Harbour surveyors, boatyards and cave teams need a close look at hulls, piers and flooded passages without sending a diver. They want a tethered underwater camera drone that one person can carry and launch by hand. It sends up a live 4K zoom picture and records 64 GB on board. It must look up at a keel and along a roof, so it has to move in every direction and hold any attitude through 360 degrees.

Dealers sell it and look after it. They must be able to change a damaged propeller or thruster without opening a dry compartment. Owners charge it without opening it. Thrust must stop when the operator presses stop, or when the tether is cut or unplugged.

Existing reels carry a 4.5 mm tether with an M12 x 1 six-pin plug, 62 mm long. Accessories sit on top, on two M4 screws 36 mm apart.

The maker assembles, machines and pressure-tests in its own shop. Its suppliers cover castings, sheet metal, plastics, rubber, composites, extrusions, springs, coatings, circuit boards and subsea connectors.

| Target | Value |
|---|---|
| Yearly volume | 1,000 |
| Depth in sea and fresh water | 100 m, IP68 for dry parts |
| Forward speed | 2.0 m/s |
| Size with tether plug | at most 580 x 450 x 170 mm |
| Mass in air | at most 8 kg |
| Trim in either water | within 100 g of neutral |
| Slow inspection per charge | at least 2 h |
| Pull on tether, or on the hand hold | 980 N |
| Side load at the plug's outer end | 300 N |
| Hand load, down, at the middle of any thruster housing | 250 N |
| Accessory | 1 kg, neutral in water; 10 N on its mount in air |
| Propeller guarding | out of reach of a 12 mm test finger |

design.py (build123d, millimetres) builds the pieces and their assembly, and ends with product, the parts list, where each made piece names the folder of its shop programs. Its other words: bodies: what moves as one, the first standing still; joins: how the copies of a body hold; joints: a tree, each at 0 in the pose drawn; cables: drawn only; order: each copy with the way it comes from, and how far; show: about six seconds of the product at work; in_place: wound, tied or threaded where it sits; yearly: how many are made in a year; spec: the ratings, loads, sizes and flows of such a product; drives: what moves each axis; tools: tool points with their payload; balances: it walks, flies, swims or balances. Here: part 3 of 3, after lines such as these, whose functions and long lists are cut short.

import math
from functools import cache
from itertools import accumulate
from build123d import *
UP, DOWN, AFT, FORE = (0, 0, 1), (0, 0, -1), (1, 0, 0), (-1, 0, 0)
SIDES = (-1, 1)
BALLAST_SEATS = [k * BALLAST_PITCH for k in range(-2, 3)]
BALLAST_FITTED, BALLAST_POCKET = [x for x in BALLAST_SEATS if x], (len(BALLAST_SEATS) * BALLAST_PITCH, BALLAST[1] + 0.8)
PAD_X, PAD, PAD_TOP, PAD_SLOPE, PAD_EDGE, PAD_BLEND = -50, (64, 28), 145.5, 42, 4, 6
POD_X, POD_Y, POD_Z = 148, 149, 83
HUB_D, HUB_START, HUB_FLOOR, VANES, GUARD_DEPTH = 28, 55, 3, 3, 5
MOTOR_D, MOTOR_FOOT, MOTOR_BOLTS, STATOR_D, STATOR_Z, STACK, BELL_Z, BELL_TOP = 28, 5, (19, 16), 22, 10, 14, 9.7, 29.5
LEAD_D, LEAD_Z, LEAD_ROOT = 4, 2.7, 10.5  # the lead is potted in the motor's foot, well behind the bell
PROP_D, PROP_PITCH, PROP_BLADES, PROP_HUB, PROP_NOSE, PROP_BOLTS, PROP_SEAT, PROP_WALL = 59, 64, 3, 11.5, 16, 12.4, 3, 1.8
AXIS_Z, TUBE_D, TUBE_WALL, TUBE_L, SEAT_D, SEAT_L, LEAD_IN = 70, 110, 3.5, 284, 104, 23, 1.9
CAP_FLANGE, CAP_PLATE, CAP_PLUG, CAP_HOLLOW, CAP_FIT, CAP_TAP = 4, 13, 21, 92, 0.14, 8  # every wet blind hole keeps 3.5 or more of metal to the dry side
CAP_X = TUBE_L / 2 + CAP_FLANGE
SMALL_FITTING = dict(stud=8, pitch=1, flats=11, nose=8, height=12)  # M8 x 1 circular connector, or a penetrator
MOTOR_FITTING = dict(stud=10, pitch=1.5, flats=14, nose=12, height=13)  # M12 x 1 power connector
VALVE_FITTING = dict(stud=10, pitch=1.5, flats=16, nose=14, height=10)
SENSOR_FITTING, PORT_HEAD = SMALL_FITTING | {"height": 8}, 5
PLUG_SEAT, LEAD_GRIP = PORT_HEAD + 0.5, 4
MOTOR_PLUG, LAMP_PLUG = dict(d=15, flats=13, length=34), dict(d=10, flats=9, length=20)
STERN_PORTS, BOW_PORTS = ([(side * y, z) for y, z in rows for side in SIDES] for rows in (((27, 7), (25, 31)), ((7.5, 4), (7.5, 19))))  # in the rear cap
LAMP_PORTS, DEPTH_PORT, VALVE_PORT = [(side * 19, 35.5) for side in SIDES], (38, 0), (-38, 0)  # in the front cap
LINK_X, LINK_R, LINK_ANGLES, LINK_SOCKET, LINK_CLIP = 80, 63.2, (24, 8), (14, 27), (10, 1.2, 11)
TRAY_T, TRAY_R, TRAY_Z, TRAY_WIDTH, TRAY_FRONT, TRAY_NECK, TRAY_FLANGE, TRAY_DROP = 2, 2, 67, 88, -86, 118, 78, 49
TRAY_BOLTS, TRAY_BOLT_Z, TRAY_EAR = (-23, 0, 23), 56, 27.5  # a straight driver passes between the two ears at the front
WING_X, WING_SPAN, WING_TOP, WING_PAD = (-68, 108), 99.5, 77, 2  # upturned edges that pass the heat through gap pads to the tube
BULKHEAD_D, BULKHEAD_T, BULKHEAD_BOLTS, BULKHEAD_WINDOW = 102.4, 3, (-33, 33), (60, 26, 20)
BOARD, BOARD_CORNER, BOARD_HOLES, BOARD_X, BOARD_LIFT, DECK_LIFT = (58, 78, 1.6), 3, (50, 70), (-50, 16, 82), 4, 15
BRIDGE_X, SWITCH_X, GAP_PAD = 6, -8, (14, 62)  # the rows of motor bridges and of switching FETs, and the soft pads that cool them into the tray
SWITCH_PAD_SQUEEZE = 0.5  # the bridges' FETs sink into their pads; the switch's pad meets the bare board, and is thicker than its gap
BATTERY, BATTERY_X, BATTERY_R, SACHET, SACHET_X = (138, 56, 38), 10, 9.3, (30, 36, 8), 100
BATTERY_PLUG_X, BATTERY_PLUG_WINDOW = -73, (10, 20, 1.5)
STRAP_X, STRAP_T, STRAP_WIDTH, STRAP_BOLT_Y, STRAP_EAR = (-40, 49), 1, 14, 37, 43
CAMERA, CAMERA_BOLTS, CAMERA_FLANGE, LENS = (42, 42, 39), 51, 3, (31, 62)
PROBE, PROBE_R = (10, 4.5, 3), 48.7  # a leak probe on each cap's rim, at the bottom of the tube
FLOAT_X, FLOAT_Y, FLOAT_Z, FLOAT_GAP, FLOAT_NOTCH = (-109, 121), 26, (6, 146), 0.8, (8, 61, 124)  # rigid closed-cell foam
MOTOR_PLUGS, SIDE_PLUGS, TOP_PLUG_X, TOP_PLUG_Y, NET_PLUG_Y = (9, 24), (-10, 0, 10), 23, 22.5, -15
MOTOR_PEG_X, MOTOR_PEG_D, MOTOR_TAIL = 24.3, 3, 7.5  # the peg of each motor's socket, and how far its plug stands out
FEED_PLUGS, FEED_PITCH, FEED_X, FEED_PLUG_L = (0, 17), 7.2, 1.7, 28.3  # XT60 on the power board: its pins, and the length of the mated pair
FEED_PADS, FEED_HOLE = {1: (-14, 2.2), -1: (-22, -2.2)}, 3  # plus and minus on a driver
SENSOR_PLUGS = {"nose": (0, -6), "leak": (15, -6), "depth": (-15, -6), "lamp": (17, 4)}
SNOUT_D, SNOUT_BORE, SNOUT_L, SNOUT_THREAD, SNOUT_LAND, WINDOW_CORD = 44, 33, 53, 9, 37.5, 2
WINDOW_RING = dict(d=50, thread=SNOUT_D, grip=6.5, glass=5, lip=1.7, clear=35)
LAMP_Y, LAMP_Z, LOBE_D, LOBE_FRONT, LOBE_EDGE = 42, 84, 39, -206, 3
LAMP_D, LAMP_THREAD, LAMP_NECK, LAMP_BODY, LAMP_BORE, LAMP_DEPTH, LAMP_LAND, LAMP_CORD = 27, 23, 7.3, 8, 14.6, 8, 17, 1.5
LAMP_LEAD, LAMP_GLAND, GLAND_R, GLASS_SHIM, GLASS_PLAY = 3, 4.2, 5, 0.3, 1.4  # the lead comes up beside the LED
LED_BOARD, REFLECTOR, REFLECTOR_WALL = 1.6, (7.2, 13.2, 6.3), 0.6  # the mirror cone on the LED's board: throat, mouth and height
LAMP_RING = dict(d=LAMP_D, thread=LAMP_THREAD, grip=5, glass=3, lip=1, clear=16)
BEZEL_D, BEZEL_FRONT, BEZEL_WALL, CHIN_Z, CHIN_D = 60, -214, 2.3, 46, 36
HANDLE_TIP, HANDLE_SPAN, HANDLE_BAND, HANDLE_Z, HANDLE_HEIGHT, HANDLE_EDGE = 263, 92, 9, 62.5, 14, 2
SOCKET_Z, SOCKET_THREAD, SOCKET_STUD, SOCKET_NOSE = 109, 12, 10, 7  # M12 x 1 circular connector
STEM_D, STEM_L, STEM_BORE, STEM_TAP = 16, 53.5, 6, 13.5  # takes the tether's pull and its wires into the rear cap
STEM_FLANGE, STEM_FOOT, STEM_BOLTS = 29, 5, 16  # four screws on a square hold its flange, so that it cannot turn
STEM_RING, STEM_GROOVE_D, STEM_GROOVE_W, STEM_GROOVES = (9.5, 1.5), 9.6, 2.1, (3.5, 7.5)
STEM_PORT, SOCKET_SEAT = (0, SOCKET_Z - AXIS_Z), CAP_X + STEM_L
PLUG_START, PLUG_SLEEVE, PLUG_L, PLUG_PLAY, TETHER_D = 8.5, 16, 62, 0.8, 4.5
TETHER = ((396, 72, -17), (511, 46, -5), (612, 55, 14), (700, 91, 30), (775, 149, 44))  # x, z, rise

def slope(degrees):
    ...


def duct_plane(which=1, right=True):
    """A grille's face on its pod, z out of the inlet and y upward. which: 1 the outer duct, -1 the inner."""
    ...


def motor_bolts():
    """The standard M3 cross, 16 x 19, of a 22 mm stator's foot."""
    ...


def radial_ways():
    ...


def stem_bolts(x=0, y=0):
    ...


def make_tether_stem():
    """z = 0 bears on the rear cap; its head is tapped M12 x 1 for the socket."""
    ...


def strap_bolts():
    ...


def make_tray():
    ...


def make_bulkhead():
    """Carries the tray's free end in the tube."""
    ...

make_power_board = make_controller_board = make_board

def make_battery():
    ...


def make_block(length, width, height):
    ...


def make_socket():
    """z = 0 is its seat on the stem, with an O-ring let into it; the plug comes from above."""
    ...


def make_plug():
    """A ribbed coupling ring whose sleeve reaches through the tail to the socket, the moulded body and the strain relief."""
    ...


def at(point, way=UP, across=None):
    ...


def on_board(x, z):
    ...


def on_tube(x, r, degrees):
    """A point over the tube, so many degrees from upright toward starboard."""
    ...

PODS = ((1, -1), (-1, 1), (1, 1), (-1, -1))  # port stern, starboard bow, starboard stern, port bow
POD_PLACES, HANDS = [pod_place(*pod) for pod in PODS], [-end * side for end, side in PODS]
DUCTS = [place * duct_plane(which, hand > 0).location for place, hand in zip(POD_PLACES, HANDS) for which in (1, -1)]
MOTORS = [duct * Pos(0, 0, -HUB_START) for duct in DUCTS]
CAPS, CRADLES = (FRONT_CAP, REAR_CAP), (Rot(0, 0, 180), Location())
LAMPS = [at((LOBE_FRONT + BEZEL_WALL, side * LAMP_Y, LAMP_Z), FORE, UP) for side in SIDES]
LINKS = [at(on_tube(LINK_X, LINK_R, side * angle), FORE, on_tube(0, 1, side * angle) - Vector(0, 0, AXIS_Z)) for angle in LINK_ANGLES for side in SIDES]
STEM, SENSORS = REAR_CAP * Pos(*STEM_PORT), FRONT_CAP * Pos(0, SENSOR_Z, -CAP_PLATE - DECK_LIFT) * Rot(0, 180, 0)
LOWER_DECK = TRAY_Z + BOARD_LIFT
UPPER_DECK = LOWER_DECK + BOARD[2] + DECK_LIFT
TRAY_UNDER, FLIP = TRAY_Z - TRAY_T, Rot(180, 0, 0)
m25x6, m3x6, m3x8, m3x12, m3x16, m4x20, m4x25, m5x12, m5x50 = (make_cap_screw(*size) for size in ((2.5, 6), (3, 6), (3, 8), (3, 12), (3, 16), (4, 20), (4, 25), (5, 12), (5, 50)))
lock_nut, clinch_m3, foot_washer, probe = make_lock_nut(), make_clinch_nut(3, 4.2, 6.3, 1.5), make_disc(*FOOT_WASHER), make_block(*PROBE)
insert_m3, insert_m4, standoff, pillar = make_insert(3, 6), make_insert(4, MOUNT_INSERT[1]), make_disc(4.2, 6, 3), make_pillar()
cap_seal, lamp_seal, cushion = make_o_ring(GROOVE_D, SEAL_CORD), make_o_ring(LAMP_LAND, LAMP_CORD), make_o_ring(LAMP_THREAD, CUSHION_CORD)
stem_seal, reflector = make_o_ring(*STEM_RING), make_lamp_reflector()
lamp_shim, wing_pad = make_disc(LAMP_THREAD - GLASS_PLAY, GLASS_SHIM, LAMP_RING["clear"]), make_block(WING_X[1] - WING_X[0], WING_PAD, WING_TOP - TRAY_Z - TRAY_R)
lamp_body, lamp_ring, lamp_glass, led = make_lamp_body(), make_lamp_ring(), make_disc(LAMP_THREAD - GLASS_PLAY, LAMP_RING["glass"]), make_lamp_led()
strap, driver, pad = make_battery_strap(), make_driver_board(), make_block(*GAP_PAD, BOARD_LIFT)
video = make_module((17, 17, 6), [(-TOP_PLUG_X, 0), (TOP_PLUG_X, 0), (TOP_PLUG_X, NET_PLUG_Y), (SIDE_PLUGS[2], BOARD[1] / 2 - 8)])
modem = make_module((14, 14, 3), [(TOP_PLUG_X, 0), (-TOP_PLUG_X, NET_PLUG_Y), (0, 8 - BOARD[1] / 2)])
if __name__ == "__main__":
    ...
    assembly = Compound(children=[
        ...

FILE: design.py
        *[lamp * Pos(0, 0, LAMP_NECK - LAMP_DEPTH) * led for lamp in LAMPS],  # Lamp LED
        *[lamp * Pos(0, 0, LAMP_NECK - LAMP_DEPTH + LED_BOARD) * reflector for lamp in LAMPS],  # Lamp reflector
        *[lamp * Pos(0, 0, LAMP_NECK - 0.375 * LAMP_CORD) * lamp_seal for lamp in LAMPS],  # Lamp O-ring
        *[lamp * Pos(0, 0, LAMP_NECK) * lamp_glass for lamp in LAMPS],  # Lamp glass
        *[lamp * Pos(0, 0, LAMP_NECK + LAMP_RING["glass"]) * lamp_shim for lamp in LAMPS],  # Lamp shim
        *[lamp * Pos(0, 0, LAMP_NECK) * lamp_ring for lamp in LAMPS],  # Lamp ring
        # tray
        Location() * make_tray(),  # Tray-1
        *[at((CAP_X - CAP_PLATE - TRAY_T, y, TRAY_BOLT_Z), FORE) * m3x8 for y in TRAY_BOLTS],  # Tray screw
        at((TRAY_FRONT, 0, AXIS_Z), FORE, (0, -1, 0)) * make_bulkhead(),  # Bulkhead-1
        *[at((TRAY_FRONT - BULKHEAD_T, y, TRAY_BOLT_Z), FORE) * m3x8 for y in BULKHEAD_BOLTS],  # Bulkhead screw
        *[at((TRAY_FRONT + TRAY_T, y, TRAY_BOLT_Z), AFT) * clinch_m3 for y in BULKHEAD_BOLTS],  # Tray nut
        *[Pos(x, y, TRAY_Z) * clinch_m3 for x, y in strap_bolts()],  # Tray nut
        Pos(BATTERY_X, 0, TRAY_UNDER - BATTERY[2] / 2) * make_battery(),  # Battery-1
        *[Pos(x, 0, TRAY_UNDER) * strap for x in STRAP_X],  # Battery strap
        *[Pos(x, y, TRAY_UNDER - STRAP_T) * FLIP * m3x6 for x, y in strap_bolts()],  # Strap screw
        Pos(SACHET_X, 0, TRAY_UNDER) * FLIP * make_block(*SACHET),  # Desiccant-1
        *[place * standoff for x in BOARD_X for place in on_board(x, TRAY_UNDER)],  # Standoff
        Pos(BOARD_X[0] + SWITCH_X, 0, TRAY_Z) * make_block(*GAP_PAD, BOARD_LIFT + SWITCH_PAD_SQUEEZE),  # Switch pad-1

        *[Pos(x + BRIDGE_X, 0, TRAY_Z) * pad for x in BOARD_X[1:]],  # Thermal pad
        *[Pos(sum(WING_X) / 2, side * (WING_SPAN + WING_PAD) / 2, TRAY_Z + TRAY_R) * wing_pad for side in SIDES],  # Wall pad
        Pos(BOARD_X[0], 0, LOWER_DECK) * make_power_board(),  # Power board-1
        *[Pos(x, 0, LOWER_DECK) * driver for x in BOARD_X[1:]],  # Driver board
        *[place * pillar for x in BOARD_X for place in on_board(x, LOWER_DECK + BOARD[2])],  # Pillar
        Pos(BOARD_X[0], 0, UPPER_DECK) * video,  # Video module-1
        Pos(BOARD_X[1], 0, UPPER_DECK) * make_controller_board(),  # Controller board-1
        Pos(BOARD_X[2], 0, UPPER_DECK) * modem,  # Tether modem-1
        *[place * m3x6 for x in BOARD_X for place in on_board(x, UPPER_DECK + BOARD[2])],  # Board screw
        # tether
        STEM * make_tether_stem(),  # Tether stem-1
        *[STEM * Pos(0, 0, -depth - STEM_GROOVE_W / 2) * stem_seal for depth in STEM_GROOVES],  # Stem O-ring
        *[STEM * Pos(x, y, STEM_FOOT) * m3x12 for x, y in stem_bolts()],  # Stem screw
        at((SOCKET_SEAT, 0, SOCKET_Z), AFT) * make_socket(),  # Tether socket-1
        at((SOCKET_SEAT + PLUG_START, 0, SOCKET_Z), AFT) * make_plug(),  # Tether plug-1
    ])


# ---------------------------------------------------------------- the tether, and the inner cables

LOW_PLUG, HIGH_PLUG, TOP_LANE, LANE_Z, SIDE_LANE = LOWER_DECK + BOARD[2] + 2.6, UPPER_DECK + BOARD[2] + 3, 101, 84, 45
ROOT_LANES, ROOT_LANE_Z = (31.2, 26.8), -24.5
# Within a pod, for the outer and the inner motor: how far the lead rises from the motor's axis, its corners, and where it meets its lane in the root
POD_RUNS = ((42, [(18, -21, 21), (19, -4, 24), (24, 36, -14), (32, 46, -27)], 92), (43, [(-5, 35, 5), (22, 40, -4), (27, 46, -27)], 99))
TUBE_LANES, TUBE_LANE_R = (35.5, 31), 57.3  # degrees from upright, for the outer and the inner bow motor
TAIL_D, FEED_D, SIGNAL_D, PROBE_D = 2, 3.5, 1.6, 1.2  # three 18 AWG wires side by side, 14 AWG, a flat lead, a thin pair
CAP_FLOOR, COIL_R = CAP_X - CAP_PLATE, 38


def lead(corners, d, finish="black rubber"):
    """A cable in straight runs, bent round each corner at a little over three diameters."""
    points = [Vector(corner) for corner in corners]
    ways = [(b - a).normalized() for a, b in zip(points, points[1:])]
    through = [(points[0], ways[0])]
    for point, come, go in zip(points[1:], ways, ways[1:]):
        reach = 3.25 * d * slope(come.get_angle(go) / 2)
        through += [(point - come * reach, come), (point + go * reach, go)]
    return {"d": d, "finish": finish, "through": [["hull", list(point), list(way)] for point, way in (*through, (points[-1], ways[-1]))]}


def sided(corners, side):
    return [(x, side * y, z) for x, y, z in corners]


def at_port(port, *xs):
    """Points on the axis of a port in a cap."""
    y, z = port
    return [(x, y, AXIS_Z + z) for x in xs]


def motor_leads(end, side, k):
    """From the motor through the pod's root to its plug, at the bow on from its socket to the penetrator, and from the cap to its driver. k: 0 the outer motor, 1 the inner."""
    rise, corners, entry = POD_RUNS[k]
    duct, lane, level, grip = duct_plane(1 - 2 * k), POD_X + ROOT_LANES[k], POD_Z + ROOT_LANE_Z, MOTOR_PLUG["length"] - LEAD_GRIP
    in_pod = [*(duct.from_local_coords((0, y, LEAD_Z - HUB_START)) for y in (LEAD_ROOT, rise)), *corners, (ROOT_LANES[k], entry, ROOT_LANE_Z)]
    wet = [(end * (POD_X + x), POD_Y - y, POD_Z + z) for x, y, z in in_pod]
    middle, aft = (x + BOARD[0] / 2 + MOTOR_TAIL for x in BOARD_X[1:])
    if end > 0:
        port, plug, turn, y = STERN_PORTS[1 + 2 * k], MOTOR_PLUGS[1 - k], CAP_X + 64.5, 6.5 - 4.3 * k
        runs = [wet + [(lane, y, level), (turn, y, level), *at_port(port, turn, CAP_X + PLUG_SEAT + grip)]]
        dry = [*at_port(port, CAP_FLOOR, CAP_FLOOR - 4 - 4 * k), (aft + 4 + 4 * k, plug, LOW_PLUG), (BOARD_X[2] + MOTOR_PEG_X, plug, LOW_PLUG)]
    else:
        port, plug, turn = BOW_PORTS[1 + 2 * k], MOTOR_PLUGS[k], CAP_X + 43 - 16 * k
        along, link = (on_tube(0, r, angles[k]) for r, angles in ((TUBE_LANE_R, TUBE_LANES), (LINK_R, LINK_ANGLES)))
        wet += [(-lane, 32, level), (11 + 2 * k - lane, along.Y, 109 + 3 * k), *(along + (x, 0) for x in (-CAP_X - 2, 29 - 45 * k)), *(link + (x, 0) for x in (41 - 26 * k, LINK_X - grip))]
        onward = [*(link + (x, 0) for x in (LINK_X + LINK_SOCKET[1] - LEAD_GRIP, FLOAT_X[1])), (turn, 20 - 5 * k, 127), *at_port(port, turn, CAP_FLOOR)]
        runs = [wet, onward]
        dry = [*at_port(port, CAP_FLOOR, CAP_FLOOR - 4), *[(aft, 2, LANE_Z)] * (1 - k), *((x, plug, LANE_Z) for x in (aft - 18 + 12 * k, middle + 16)), (middle + 4, plug, LOW_PLUG), (BOARD_X[1] + MOTOR_PEG_X, plug, LOW_PLUG)]
    return [*(lead(sided(run, side), LEAD_D) for run in runs), lead(sided(dry, side), TAIL_D)]


def to_sensor_board(name, side=1):
    """The last corner of a lead, and its end in a socket of the sensor board."""
    x, y = SENSOR_PLUGS[name]
    return [(SENSORS * Pos(side * x, y, BOARD[2] + z)).position for z in (11, 5)]


def lamp_leads(side):
    port, z = LAMP_PORTS[1], LAMP_Z + GLAND_R
    wet = [(LOBE_FRONT + BEZEL_WALL + LAMP_DEPTH - LAMP_NECK, LAMP_Y, z), (-186, LAMP_Y, z), *at_port(port, -181, LEAD_GRIP - LAMP_PLUG["length"] - PLUG_SEAT - CAP_X)]
    corner, end = to_sensor_board("lamp")
    dry = [*at_port(port, -CAP_FLOOR, 4 - CAP_FLOOR), (corner.X - 15, corner.Y + 9, corner.Z - 5), (corner.X, corner.Y + 9, corner.Z - 5), corner, end]
    return [lead(sided(wet, side), LAMP_LEAD), lead(sided(dry, side), PROBE_D)]


def supply_wires():
    """Plus and minus, from the battery to the power board and on to each driver, where they are soldered in."""
    power, middle, aft = BOARD_X
    wires, start, high, low = [], power + FEED_X + FEED_PLUG_L, LOWER_DECK + BOARD[2] + 4, LOWER_DECK + BOARD[2] + FEED_D / 2
    for way, colour in ((1, "red rubber"), (-1, "black rubber")):
        pole, (x, y) = way * FEED_PITCH / 2, FEED_PADS[way]
        far, near = (plug + pole for plug in FEED_PLUGS)
        wires.append(lead([(BATTERY_X - BATTERY[0] / 2, pole, 41), (BATTERY_PLUG_X, pole, 41), (BATTERY_PLUG_X, pole, LOWER_DECK - 10)], 3.6, colour))
        wires.append(lead([(power + FEED_X, near, high), (start + 9.5 + way, near, high), (middle + x, y, low)], FEED_D, colour))
        wires.append(lead([(power + FEED_X, far, high), (start + 4, far, high), (start + 14, far, LANE_Z), (aft - 38, y, LANE_Z), (aft + x, y, low)], FEED_D, colour))
    return wires


def service_loop(start, end, first, last):
    """Slack that lies round the camera, so that the front cap comes off far enough for a hand to unplug it."""
    steps = abs(last - first) // 30
    return [on_tube(start + (end - start) * k / steps, COIL_R, first + (last - first) * k / steps) for k in range(steps + 1)]


def signal_leads():
    power, middle, aft = BOARD_X
    first, centre, last = SIDE_PLUGS
    edge, top, back, row = BOARD[1] / 2 - 2, HIGH_PLUG + 3, CAP_PLATE + CAMERA[2] - CAP_X, middle + TOP_PLUG_X
    sides = [(-1, power + first, middle + centre), (-1, power + last, aft + centre), (1, middle + centre, middle + first), (1, aft + centre, middle + last), (1, power + last, power + last)]
    runs = [[(low, side * edge, LOW_PLUG), (low, side * SIDE_LANE, LOW_PLUG), (high, side * SIDE_LANE, HIGH_PLUG - 1), (high, side * edge, HIGH_PLUG - 1)] for side, low, high in sides]
    runs.append([(power + TOP_PLUG_X + 3, 0, HIGH_PLUG - 1), (middle - TOP_PLUG_X - 4, 0, HIGH_PLUG - 1)])
    runs.append([(x, NET_PLUG_Y, z) for x, z in ((power + TOP_PLUG_X, top), (power + TOP_PLUG_X, TOP_LANE), (aft - TOP_PLUG_X, TOP_LANE), (aft - TOP_PLUG_X, top))])
    runs.append([(back - 4, CAMERA[0] / 2, AXIS_Z), *service_loop(back - 4, back - 1, 105, 315), (back - 1, -7, 96), (TRAY_FRONT, 0, HIGH_PLUG), (power - TOP_PLUG_X - 3, 0, HIGH_PLUG)])
    corner, end = to_sensor_board("nose")
    runs.append([end, corner, *service_loop(back - 11, back - 7, -30, -330), (back - 7, 8, TOP_LANE - 1), (power, 8, TOP_LANE), (row, 0, TOP_LANE), (row, 0, top)])
    corner, end = to_sensor_board("depth")
    runs.append([*sided(at_port(DEPTH_PORT, -CAP_FLOOR, corner.X - 2), -1), (corner.X, corner.Y - 12, corner.Z - 6), corner, end])
    return [lead(run, SIGNAL_D, "grey rubber") for run in runs]


def probe_leads():
    """From the two leak probes and from the battery's thermistor."""
    tip, (corner, end), row = CAP_X - CAP_FLANGE - CAP_PLUG - PROBE[2], to_sensor_board("leak"), BOARD_X[1] + TOP_PLUG_X
    wall = [on_tube(tip - 5, PROBE_R, angle) for angle in range(180, 59, -24)]
    onward = [(row + 20, TOP_PLUG_Y, TOP_LANE), (row, TOP_PLUG_Y, TOP_LANE), (row, TOP_PLUG_Y, HIGH_PLUG + 3)]
    front = [on_tube(-tip, PROBE_R, 180), *((-x, y, z) for x, y, z in wall), (corner.X, corner.Y + 10, corner.Z), corner, end]
    rear = [on_tube(tip, PROBE_R, 180), *wall, (tip - 5, 34, TOP_LANE), *onward]
    pack = [(BATTERY_X + BATTERY[0] / 2, wall[2].Y - 14, wall[2].Z + 5), wall[2] + (0, -14, 5), *wall[3:], (tip - 5, 34, TOP_LANE), *onward]
    return [lead(run, PROBE_D, "grey rubber") for run in (front, sided(rear, -1), pack)]


def tether_leads():
    """The socket's six wires through the stem to the modem, and the tether itself."""
    tip, modem = SOCKET_SEAT + PLUG_START + PLUG_L, BOARD_X[2] + TOP_PLUG_X + 3
    dry = lead([*at_port(STEM_PORT, SOCKET_SEAT - SOCKET_STUD, CAP_FLOOR - 7), (modem + 8, 0, HIGH_PLUG), (modem, 0, HIGH_PLUG)], FEED_D)
    through = [["hull", [x, 0, z], [1, 0, slope(rise)]] for x, z, rise in ((tip - 6, SOCKET_Z, 0), (tip, SOCKET_Z, 0), (tip + 16, SOCKET_Z - 2.6, -17), *TETHER)]
    return [dry, {"d": TETHER_D, "finish": "white rubber", "through": through}]


# ---------------------------------------------------------------- product

GREY, DARK, GREEN, BLACK, ANODISED = "#474a4f plastic", "#303338 plastic", "#1fa83c plastic", "#1b1c1f plastic", "#2b2d31 anodised"
MOTOR = "flooded brushless outrunner motor 2214, 330 KV, 24 V, 8 A, 11.5 A peak, potted, on water-lubricated polymer bushes"


def thread(male, d, pitch, start, end, x=0, y=0):
    return {"male": male, "d": d, "pitch": pitch, "from": [x, y, start], "to": [x, y, end]}


def made(name, material, finish, *threads):
    return {name: {"folder": name.lower().replace(" ", "_"), "material": material, "finish": finish, **({"threads": list(threads)} if threads else {})}}


def both_hands(name, *words):
    return made(name, *words) | made(name + " left", *words)


def bought(what, material, finish, grams, *threads):
    return {"bought": what, "material": material, "finish": finish, "grams": grams, **({"threads": list(threads)} if threads else {})}


def stainless(size, *names):
    return {name: {"bought": size, "material": "stainless steel 316"} for name in names}


def copies(name, count, group=1):
    """The copies that belong to the first, second, ... group of so many."""
    return [f"{name}-{count * (group - 1) + k + 1}" for k in range(count)]


def hand_of(name, number, of):
    """The first half of the copies are right-handed."""
    return f"{name}-{number}" if number <= of // 2 else f"{name} left-{number - of // 2}"


def put(names, way=None, travel=20):
    return {"put": [names] if isinstance(names, str) else names, **({"from": list(way), "travel": travel} if way else {})}


def axis_of(place):
    return Plane(place).z_dir


def motor_parts(n):
    return [f"Motor base-{n}", f"Motor stator-{n}", *copies("Motor bush", 2, n), f"Motor rotor-{n}", f"Motor washer-{n}", f"Motor clip-{n}"]


def thruster_steps(n):
    way = axis_of(DUCTS[n - 1])
    return {"group": f"thruster {n}", "steps": [
        put(hand_of("Duct", n, 8)), put(motor_parts(n), way, 60), put(copies("Motor screw", 4, n), -way, 70), put(f"Grommet-{n}", Plane(DUCTS[n - 1]).y_dir, 8),
        put(hand_of("Propeller", n, 8), way, 30), put(copies("Propeller screw", 2, n), way, 30)]}


def pod_steps(n):
    outer, inner = 2 * n - 1, 2 * n
    across = Plane(DUCTS[outer - 1]).x_dir * HANDS[n - 1]
    return {"group": f"pod {n}", "steps": [
        put(hand_of("Pod bottom", n, 4)), put(hand_of("Pod bracket", n, 4), UP, 20), *(put(f"@thruster {k}", axis_of(DUCTS[k - 1]), 130) for k in (outer, inner)),
        put(copies("Fin bolt", 2, n), -across), put(copies("Fin nut", 2, n), across, 10),
        put(hand_of("Pod top", n, 4), UP, 75), put(copies("Pod screw", 2, n), DOWN, 60),
        *(put(f"Grille-{k}", axis_of(DUCTS[k - 1]), 12) for k in (outer, inner))]}


def cap_screw_steps(n):
    return [put(screw, axis_of(CAPS[n - 1] * at((0, 0, 0), way)), 10) for screw, way in zip(copies("Cap screw", 4, n), radial_ways())]


def stud(fitting):
    return thread(True, fitting["stud"], fitting["pitch"], 0, -CAP_PLATE)


def nose(fitting):
    return thread(True, fitting["nose"], 1, PLUG_SEAT, fitting["height"])


def coupling_nut(fitting):
    return thread(False, fitting["nose"], 1, 0, fitting["height"] - PLUG_SEAT)


CAP_SEALS = [{"put": copies("Cap O-ring", 2, n), "from": list(way), "travel": 20} for n, way in ((1, AFT), (2, FORE))]

product = {
    "name": "OceanEyes tethered underwater camera drone",
    "yearly": 1000,
    "pieces": {
        **made("Lower hull", "PC-ABS", DARK), **made("Canopy", "PC-ABS", GREY), **made("Top panel", "PC-ABS", GREY),
        **made("Nose bezel", "PC-ABS", GREY), **made("Handle", "PA6-GF30", BLACK),
        **both_hands("Pod top", "PC-ABS", GREY), **both_hands("Pod bottom", "PC-ABS", GREY), **both_hands("Duct", "PP-GF30", DARK),
        **made("Grille", "PA6", GREEN), **made("Grommet", "TPU", BLACK), **both_hands("Propeller", "PA6-GF30", BLACK),
        **both_hands("Float", "foam", "#d9d2b0 plastic"),  # rigid closed-cell polyurethane of 0.2 g/cm3 that bears 20 bar
        **both_hands("Pod bracket", "aluminium A356", "#1b1c1f paint"),
        **made("Front cradle", "aluminium 6061-T6", ANODISED), **made("Rear cradle", "aluminium 6061-T6", ANODISED), **made("Handle block", "aluminium 6061-T6", ANODISED),
        **made("Tray", "aluminium 5052-H32", "aluminium"), **made("Battery strap", "aluminium 5052-H32", "aluminium"),
        **made("Bulkhead", "acetal (POM)", BLACK), **made("Ballast plate", "stainless steel 316", "stainless steel"),
        **made("Pressure tube", "aluminium 6061-T6", ANODISED), **made("Rear cap", "aluminium 6061-T6", ANODISED),
        **made("Tether stem", "aluminium 6061-T6", ANODISED, thread(False, SOCKET_THREAD, 1, STEM_L, STEM_L - STEM_TAP)),
        **made("Front cap", "aluminium 6061-T6", ANODISED, thread(True, SNOUT_D, 1, SNOUT_L - 2.1, SNOUT_L - SNOUT_THREAD - 2)),
        **made("Window ring", "aluminium 6061-T6", ANODISED, thread(False, SNOUT_D, 1, -0.5, -WINDOW_RING["grip"])),
        **made("Lamp body", "aluminium 6061-T6", ANODISED, thread(True, LAMP_THREAD, 0.75, LAMP_NECK - 1.7, 1.5)),
        **made("Lamp ring", "aluminium 6061-T6", ANODISED, thread(False, LAMP_THREAD, 0.75, -0.5, -LAMP_RING["grip"])),
        **made("Power board", "FR4", "green"), **made("Driver board", "FR4", "green"), **made("Controller board", "FR4", "green"), **made("Sensor board", "FR4", "green"),
        "Motor base": bought(MOTOR, "aluminium 6061-T6", ANODISED, 8, *(thread(False, 3, 0.5, 0, MOTOR_FOOT, x, y) for x, y in motor_bolts())),
        "Motor stator": bought(MOTOR, "copper", "copper", 34),
        "Motor bush": bought(MOTOR, "PPS-GF40", "#55585c plastic", 0.1),  # a bearing grade of PPS
        "Motor rotor": bought(MOTOR, "stainless steel 316", "stainless steel", 31, *(thread(False, 2.5, 0.45, BELL_TOP, BELL_TOP - 3, side * PROP_BOLTS / 2) for side in SIDES)),
        "Motor washer": bought(MOTOR, "stainless steel 316", "stainless steel", 0.2),
        "Motor clip": bought(MOTOR, "stainless steel 316", "stainless steel", 0.1),
        "Camera": bought("4K zoom camera block, 5 V 3 W", "aluminium 6061-T6", BLACK, 165),
        "Video module": bought("4K video encoder module with 64 GB card and Ethernet, 5 V 4 W", "FR4", "#1d4f8f plastic", 32),
        "Tether modem": bought("two-wire Ethernet tether modem, 5 V 2 W", "FR4", "#1d4f8f plastic", 26),
        "Battery": bought("lithium-ion pack 6S2P 18650, 21.6 V 6 Ah 60 A, with protection board, XT60 plug and a thermistor on its own lead", "PVC", "#2a62b8 plastic", 600),
        "Lamp LED": bought("white LED 12 V 8 W 1100 lm on a round notched metal-core board", "aluminium 6061-T6", "#fff4d0 plastic", 1.2),
        "Lamp reflector": bought("aluminised LED reflector 14.4 x 6.3 for a 5050 emitter, 60 degrees, with an adhesive foot", "PC", "chrome", 0.3),
        "Lamp potting": bought("two-part epoxy potting compound, good to 130 C", "resin", BLACK, 0.2),  # a filled epoxy
        "Window shim": bought("nylon shim washer 35 x 42.6 x 0.3", "PA6", BLACK, 0.2),
        "Lamp shim": bought("nylon shim washer 16 x 21.6 x 0.3", "PA6", BLACK, 0.1),
        "Window": bought("toughened glass disc 42.6 x 5", "glass", "clear", 18),
        "Lamp glass": bought("toughened glass disc 21.6 x 3", "glass", "clear", 2.7),
        "Motor socket": bought("subsea bulkhead socket M12 x 1 on an M10 stud, 3 pins 12 A, 30 bar, with O-ring and potted tails", "aluminium 6061-T6", "#b02a22 anodised", 7, stud(MOTOR_FITTING), nose(MOTOR_FITTING)),
        "Motor plug": bought("keyed subsea cable plug M12 x 1, 3 pins 12 A, 30 bar, moulded onto the motor's lead", "TPU", BLACK, 9, coupling_nut(MOTOR_FITTING)),
        "Link socket": bought("subsea cable socket M12 x 1, 3 pins 12 A, 30 bar, moulded onto its lead", "TPU", BLACK, 7, thread(True, MOTOR_FITTING["nose"], 1, 0, MOTOR_FITTING["height"] - PLUG_SEAT)),
        "Link clip": bought("adhesive nylon clip for a 14 mm connector", "PA6", BLACK, 0.6),
        "Penetrator": bought("potted cable penetrator M8 x 1 for a 4 mm cable, 30 bar, with O-ring", "aluminium 6061-T6", "#b02a22 anodised", 3, stud(SMALL_FITTING)),
        "Lamp socket": bought("subsea bulkhead socket M8 x 1, 2 pins 3 A, 30 bar, with O-ring and potted tails", "aluminium 6061-T6", "#b02a22 anodised", 3, stud(SMALL_FITTING), nose(SMALL_FITTING)),
        "Lamp plug": bought("keyed subsea cable plug M8 x 1, 2 pins 3 A, 30 bar, moulded onto its lead", "TPU", BLACK, 2.5, coupling_nut(SMALL_FITTING)),
        "Depth sensor": bought("depth and temperature sensor 30 bar, I2C, M8 x 1 with sealing ring", "stainless steel 316", "stainless steel", 8, stud(SENSOR_FITTING)),
        "Relief valve": bought("subsea pressure relief valve M10, opens outward at 0.7 bar, with vacuum test port and O-ring", "aluminium 6061-T6", "#b02a22 anodised", 8, stud(VALVE_FITTING)),
        "Leak probe": bought("self-adhesive sponge leak probe with its lead", "foam", "#d8b42a plastic", 0.3),
        "Tether socket": bought("subsea bulkhead socket M12 x 1, 6 pins, 30 bar, with O-ring and potted tails", "stainless steel 316", BLACK, 18,
                                thread(True, SOCKET_THREAD, 1, 0, -SOCKET_STUD), thread(True, SOCKET_THREAD, 1, 7, PLUG_START + SOCKET_NOSE)),
        "Tether plug": bought("moulded tether plug M12 x 1, 6 pins, with a long metal locking sleeve that anchors the tether's aramid, 1.5 kN", "TPU", BLACK, 24, thread(False, SOCKET_THREAD, 1, 0, SOCKET_NOSE)),
        "Switch pad": bought("self-adhesive thermal gap pad 14 x 62 x 4.5, 5 W/m K", "silicone", "#8fa3b8 rubber", 10),
        "Thermal pad": bought("self-adhesive thermal gap pad 14 x 62 x 4, 5 W/m K", "silicone", "#8fa3b8 rubber", 9),
        "Wall pad": bought("self-adhesive thermal gap pad 176 x 8 x 2, 3 W/m K, with a slip film", "silicone", "#8fa3b8 rubber", 7),
        "Desiccant": bought("self-adhesive silica gel sachet 5 g", "felt", "white", 5),  # beads in a fleece bag
        **dict.fromkeys(("Pillar", "Sensor pillar"), bought("brass board pillar M3 x 15 with stud", "brass C360", "brass", 3.3,
                                                            thread(True, 3, 0.5, -0.75, -6), thread(False, 3, 0.5, DECK_LIFT, DECK_LIFT - 6))),
        "Cap O-ring": {"bought": "ORING 100x2.5", "material": "rubber NBR"},
        "Window O-ring": {"bought": "ORING 37.5x2", "material": "rubber NBR"},
        "Lamp O-ring": {"bought": "ORING 17x1.5", "material": "rubber NBR"},
        "Stem O-ring": {"bought": "ORING 9.5x1.5", "material": "rubber NBR"},
        "Lamp cushion": {"bought": "ORING 23x2", "material": "rubber NBR"},
        **stainless("INSERT M4x6", "Mount insert"), **stainless("INSERT M3x6", "Ballast insert"),
        **stainless("STANDOFF M3x6", "Standoff"), **stainless("CLINCH M3", "Tray nut"), **stainless("ISO7089 M4", "Cradle washer"),
        # Every machine screw without a lock nut has a nylon locking patch, and those in wet aluminium go in with barrier paste.
        **stainless("ISO4762 M2.5x6", "Propeller screw"), **stainless("ISO4762 M3x6", "Board screw", "Sensor screw", "Strap screw"),
        **stainless("ISO4762 M3x8", "Motor screw", "Camera screw", "Tray screw", "Bulkhead screw"),
        **stainless("ISO4762 M3x12", "Stem screw"), **stainless("ISO4762 M3x16", "Fin bolt"), **stainless("ISO10511 M3", "Fin nut"),
        **stainless("ISO4762 M4x20", "Handle bolt"), **stainless("ISO4762 M4x25", "Block bolt"),
        **stainless("ISO4762 M5x12", "Bracket bolt"), **stainless("ISO4762 M5x50", "Cradle bolt"),
        **stainless("ISO7380 M3x8", "Cap screw"), **stainless("ISO7380 M3x30", "Bezel screw"), **stainless("ISO10642 M3x10", "Ballast screw"),
        **stainless("TAPPING 2.9x9.5", "Panel screw", "Tail screw", "Nose screw"), **stainless("TAPPING 3.5x25", "Pod screw", "Cradle screw"), **stainless("TAPPING 3.5x16", "Canopy screw"),
    },
    "bodies": {"hull": ["Lower hull-1"],
               **{f"rotor {n}": [f"Motor rotor-{n}", f"Motor washer-{n}", f"Motor clip-{n}", hand_of("Propeller", n, 8), *copies("Propeller screw", 2, n)] for n in range(1, 9)}},
    "joins": [
        *([f"Grille-{n}", hand_of("Pod top", (n + 1) // 2, 4), "snap"] for n in range(1, 9)),
        *([f"Grommet-{n}", hand_of("Duct", n, 8), "snap"] for n in range(1, 9)),
        *([f"Link clip-{n}", f"Link socket-{n}", "clamp"] for n in range(1, 5)),
        # the knurled inserts are melted in
        *([insert, "Top panel-1", "press"] for insert in copies("Mount insert", 2)),
        *([insert, "Lower hull-1", "press"] for insert in copies("Ballast insert", len(BALLAST_SEATS))),
        # nuts and standoffs are clinched: the sheet flows into their groove
        *([nut, "Tray-1", "press"] for nut in copies("Tray nut", 6) + copies("Standoff", 12)),
        # pads, probes and sachet stick by their own backing, and the strapped battery by peelable thermal tape
        *([piece, "Tray-1", "glue"] for piece in copies("Thermal pad", 2) + copies("Wall pad", 2) + ["Switch pad-1", "Desiccant-1", "Battery-1"]),
        *([f"Lamp {part}-{n}", f"Lamp body-{n}", "glue"] for part in ("LED", "potting") for n in (1, 2)),
        # the socket goes into its stem for good, on high-strength thread lock, so that the plug's ring is the only thread that turns
        ["Tether socket-1", "Tether stem-1", "glue"],
        *([f"Lamp reflector-{n}", f"Lamp LED-{n}", "glue"] for n in (1, 2)),
        ["Leak probe-1", "Front cap-1", "glue"], ["Leak probe-2", "Rear cap-1", "glue"],
        *([piece, "Pressure tube-1", "glue"] for piece in ("Float-1", "Float left-1", *copies("Link clip", 4))),
    ],
    "joints": [{"name": f"thruster {n}", "type": "hinge", "on": "hull", "moves": f"rotor {n}", "at": list(motor.position), "axis": list(axis_of(motor))}
               for n, motor in enumerate(MOTORS, 1)],
    # 330 rpm a volt is 0.025 N m an ampere of the sine's crest: 8 A rated, 11.2 A at the peak; 4,200 rpm takes 18 V and gives 22 to 25 N of thrust
    "drives": [{"joint": f"thruster {n}", "by": [f"Motor stator-{n}", f"Motor rotor-{n}"], "rated": 0.2, "peak": 0.28, "speed": 25200} for n in range(1, 9)],
    "tools": [{"on": "Top panel-1", "at": [PAD_X, 0, PAD_TOP], "payload_kg": 1}],  # an accessory that is neutral in water
    "balances": True,
    # 21.6 V, held to 43 A: battery, XT60, 50 A fuse and main switch on the power board. The controller reads the pack's thermistor, and from 50 C takes the limit down to 12 A.
    # Stop, which holds the main switch on.
    #   The button, a cut tether or a pulled plug cuts every drive; no pin of the open socket is live, so water in it switches nothing.
    # Charge: the tether's charge pair, a 2 A fuse, a FET that is off at rest, and a diode into the battery. The controller also lives on the charger,
    #   and its comparators hold that FET on only while the pack lies between 2 and 43 C and both leak probes are dry.
    # 21.6 V, 2 x 21 A at the battery's limit, and one board held to 27 A: power board, a 30 A fuse, an XT60 and a pair of 14 AWG wires for each driver board.
    #   Six hybrid polymer cans on each driver bear the bridges' ripple, and a suppressor clamps the rail.
    # Stern motors: aft driver board, a latched plug and a socket in the rear cap. Bow motors: middle driver board, a latched plug, a penetrator and a socket on top of the tube.
    #   Each has a sensorless gate driver with six FETs and a shunt, held to 11.5 A, and a three-core lead whose plug and socket bear its number.
    # 5 V, 3 A: converter on the power board, side lead to the video module, from there to the camera and, with the Ethernet lead, to the modem.
    # 21.6 V, 1 A: 2 A fuse on the power board, side lead to the controller, with the current signal and the charge guard's line.
    # 3.3 V, 0.3 A: converter on the controller, for its processor and gyro. One side lead to each driver carries four speeds, four directions, enable and fault.
    # Nose lead, from the controller to the sensor board: 3.3 V and the bus for compass and depth sensor, the front leak probe and both lamps. The rear probe has its own lead.
    # Lamps, 2 x 0.7 A: two current regulators with a fixed off time on the controller, dark until driven, and a socket in the front cap and a two-core lead each; out of water they are dimmed to a tenth.
    # Tether: the data pair ends on the modem; the charge and key pairs loop on through its side lead to the power board.
    "cables": [*(run for end, side in PODS for k in (0, 1) for run in motor_leads(end, side, k)), *(run for side in SIDES for run in lamp_leads(side)),
               *supply_wires(), *signal_leads(), *probe_leads(), *tether_leads()],
    # A socket's tails get their board plug once they are through the cap. The camera's lead and the nose lead are plugged outside the tube, and coil up as the front cap goes home.
    # Each wet lead goes with its motor, lamp or penetrator: its plug passes the duct's window and the hull's first, and is screwed on last
    "order": [
        *map(thruster_steps, range(1, 9)), *map(pod_steps, range(1, 5)),
        {"group": "stem", "steps": [put("Tether stem-1"), put("Tether socket-1", AFT, 15), put(copies("Stem O-ring", 2), FORE, 12)]},
        {"group": "electronics", "steps": [
            put("Tray-1"), put(copies("Standoff", 12), DOWN, 10), put(copies("Tray nut", 2), AFT, 6), put(copies("Tray nut", 6)[2:], UP, 6),
            put("Rear cap-1", AFT, 30), put(copies("Tray screw", len(TRAY_BOLTS)), FORE, 235),
            put(copies("Penetrator", 4), AFT, 18), put(copies("Motor socket", 4), AFT, 18), put("@stem", AFT, 30), put(copies("Stem screw", 4), AFT, 75),
            put("Leak probe-2", FORE, 6), CAP_SEALS[1],
            put(["Battery-1", "Desiccant-1"], DOWN, 50), put(copies("Battery strap", 2), DOWN, 45), put(copies("Strap screw", 4), DOWN, 10),
            put(["Switch pad-1", *copies("Thermal pad", 2)], UP, 10), put("Wall pad-1", (0, -1, 0), 6), put("Wall pad-2", (0, 1, 0), 6),
            put(["Power board-1", *copies("Driver board", 2)], UP, 60), put(copies("Pillar", 12), UP, 10),
            put(["Video module-1", "Controller board-1", "Tether modem-1"], UP, 40), put(copies("Board screw", 12), UP, 10),
            put("Bulkhead-1", FORE, 10), put(copies("Bulkhead screw", 2), FORE, 12)]},
        {"group": "camera head", "steps": [
            put("Front cap-1"), put("Window O-ring-1", FORE, 6), put("Window-1", FORE, 10), put("Window shim-1", FORE, 6), put("Window ring-1", FORE, 20),
            put([*copies("Lamp socket", 2), "Depth sensor-1", "Relief valve-1"], FORE, 18), put("Camera-1", AFT, 85), put(copies("Camera screw", 4), AFT, 50),
            put([*copies("Sensor pillar", 2), "Leak probe-1"], AFT, 15), put("Sensor board-1", AFT, 30), put(copies("Sensor screw", 2), AFT, 30), CAP_SEALS[0]]},
        {"group": "housing", "steps": [
            put("Pressure tube-1"), put("@electronics", AFT, 240), *cap_screw_steps(2), put("@camera head", FORE, 55), *cap_screw_steps(1),
            put("Front cradle-1", DOWN, 40), put(copies("Cradle bolt", 2, 1), FORE, 55), put("Rear cradle-1", AFT, 20), put(copies("Cradle bolt", 2, 2), AFT, 55),
            put("Handle block-1", AFT, 20), put(copies("Block bolt", 2), AFT, 30), put("Float-1", (0, 1, 0), 40), put("Float left-1", (0, -1, 0), 40),
            put(copies("Link clip", 4), UP, 10), *(put(f"Link socket-{n}", Plane(link).x_dir, 20) for n, link in enumerate(LINKS, 1))]},
        *({"group": f"lamp {n}", "steps": [
            put(f"Lamp body-{n}"), put(f"Lamp LED-{n}", FORE, 12), {"put": [f"Lamp potting-{n}"], "in_place": "poured"},
            put(f"Lamp reflector-{n}", FORE, 12), put(f"Lamp cushion-{n}", FORE, 12)]} for n in (1, 2)),
        {"group": "nose", "steps": [
            put("Nose bezel-1"), put("@lamp 1", AFT, 45), put("@lamp 2", AFT, 45), put(copies("Lamp O-ring", 2), FORE, 6),
            put(copies("Lamp glass", 2), FORE, 10), put(copies("Lamp shim", 2), FORE, 6), put(copies("Lamp ring", 2), FORE, 15)]},
        {"group": "deck", "steps": [put("Canopy-1"), put("Top panel-1", UP, 30), put(copies("Panel screw", 6), DOWN, 15), put(copies("Mount insert", 2), UP, 10)]},
        put("Lower hull-1"), put(copies("Ballast insert", len(BALLAST_SEATS)), DOWN, 12), put("@housing", UP, 140), put(copies("Cradle washer", 2), UP, 100), put(copies("Cradle screw", 4), UP, 100),
        *(put(f"@pod {n}", (0, side, 0), 70) for n, (_, side) in enumerate(PODS, 1)), put(copies("Bracket bolt", 8), UP, 90),
        put(copies("Motor plug", 4, 1), AFT, 9), put(copies("Motor plug", 4, 2), FORE, 9), put("Handle-1", AFT, 80), put(copies("Handle bolt", 4), UP, 100),
        put("@nose", FORE, 50), put(copies("Bezel screw", 2), FORE, 35), put(copies("Lamp plug", 2), FORE, 8), put("@deck", UP, 75), put(copies("Canopy screw", 4), DOWN, 105),
        put(copies("Tail screw", 2), DOWN, 110), put(copies("Nose screw", 2), FORE, 15),
        *(put(copies(name, len(BALLAST_FITTED)), DOWN, 12) for name in ("Ballast plate", "Ballast screw")), put("Tether plug-1", AFT, 25),
    ],
    "show": [{"light": True, "seconds": 0.5},
             *({"move": {f"thruster {n}": turns[n - 1] * 360 for n in range(1, 9)}, "seconds": 2, "steady": True}
               for turns in ((-2, 3, 2, -3, 2, -3, -2, 3), (-5, 0, -1, -6, 5, 0, 1, 6), (-8, 3, -4, -3, 2, 3, -2, 9)))],
    "spec": {
        "grams": 7000,
        "volts": 21.6, "watts": 930,
        "ip": 68,  # housing and lamps stay dry to 100 m, while hull and pods flood
        "mates": [["Mount insert-1", "M4"], ["Mount insert-2", "M4"]],
        "loads": [{"on": "Duct-1", "newtons": 35, "way": list(axis_of(MOTORS[0])), "at": list(MOTORS[0].position)},
                  {"on": "Handle-1", "newtons": 980, "way": list(AFT), "at": [HANDLE_TIP - HANDLE_BAND, 0, HANDLE_Z + HANDLE_HEIGHT / 2]},
                  {"on": "Tether socket-1", "newtons": 980, "way": list(AFT), "at": [SOCKET_SEAT + PLUG_START, 0, SOCKET_Z]},
                  {"on": "Tether stem-1", "newtons": 300, "way": list(UP), "at": [SOCKET_SEAT + PLUG_START + PLUG_L, 0, SOCKET_Z]},
                  {"on": "Pod bracket-1", "newtons": 250, "way": list(DOWN), "at": list(POD_PLACES[0].position)},
                  {"on": "Top panel-1", "newtons": 10, "way": list(DOWN), "at": [PAD_X, 0, PAD_TOP]}],
    },
}
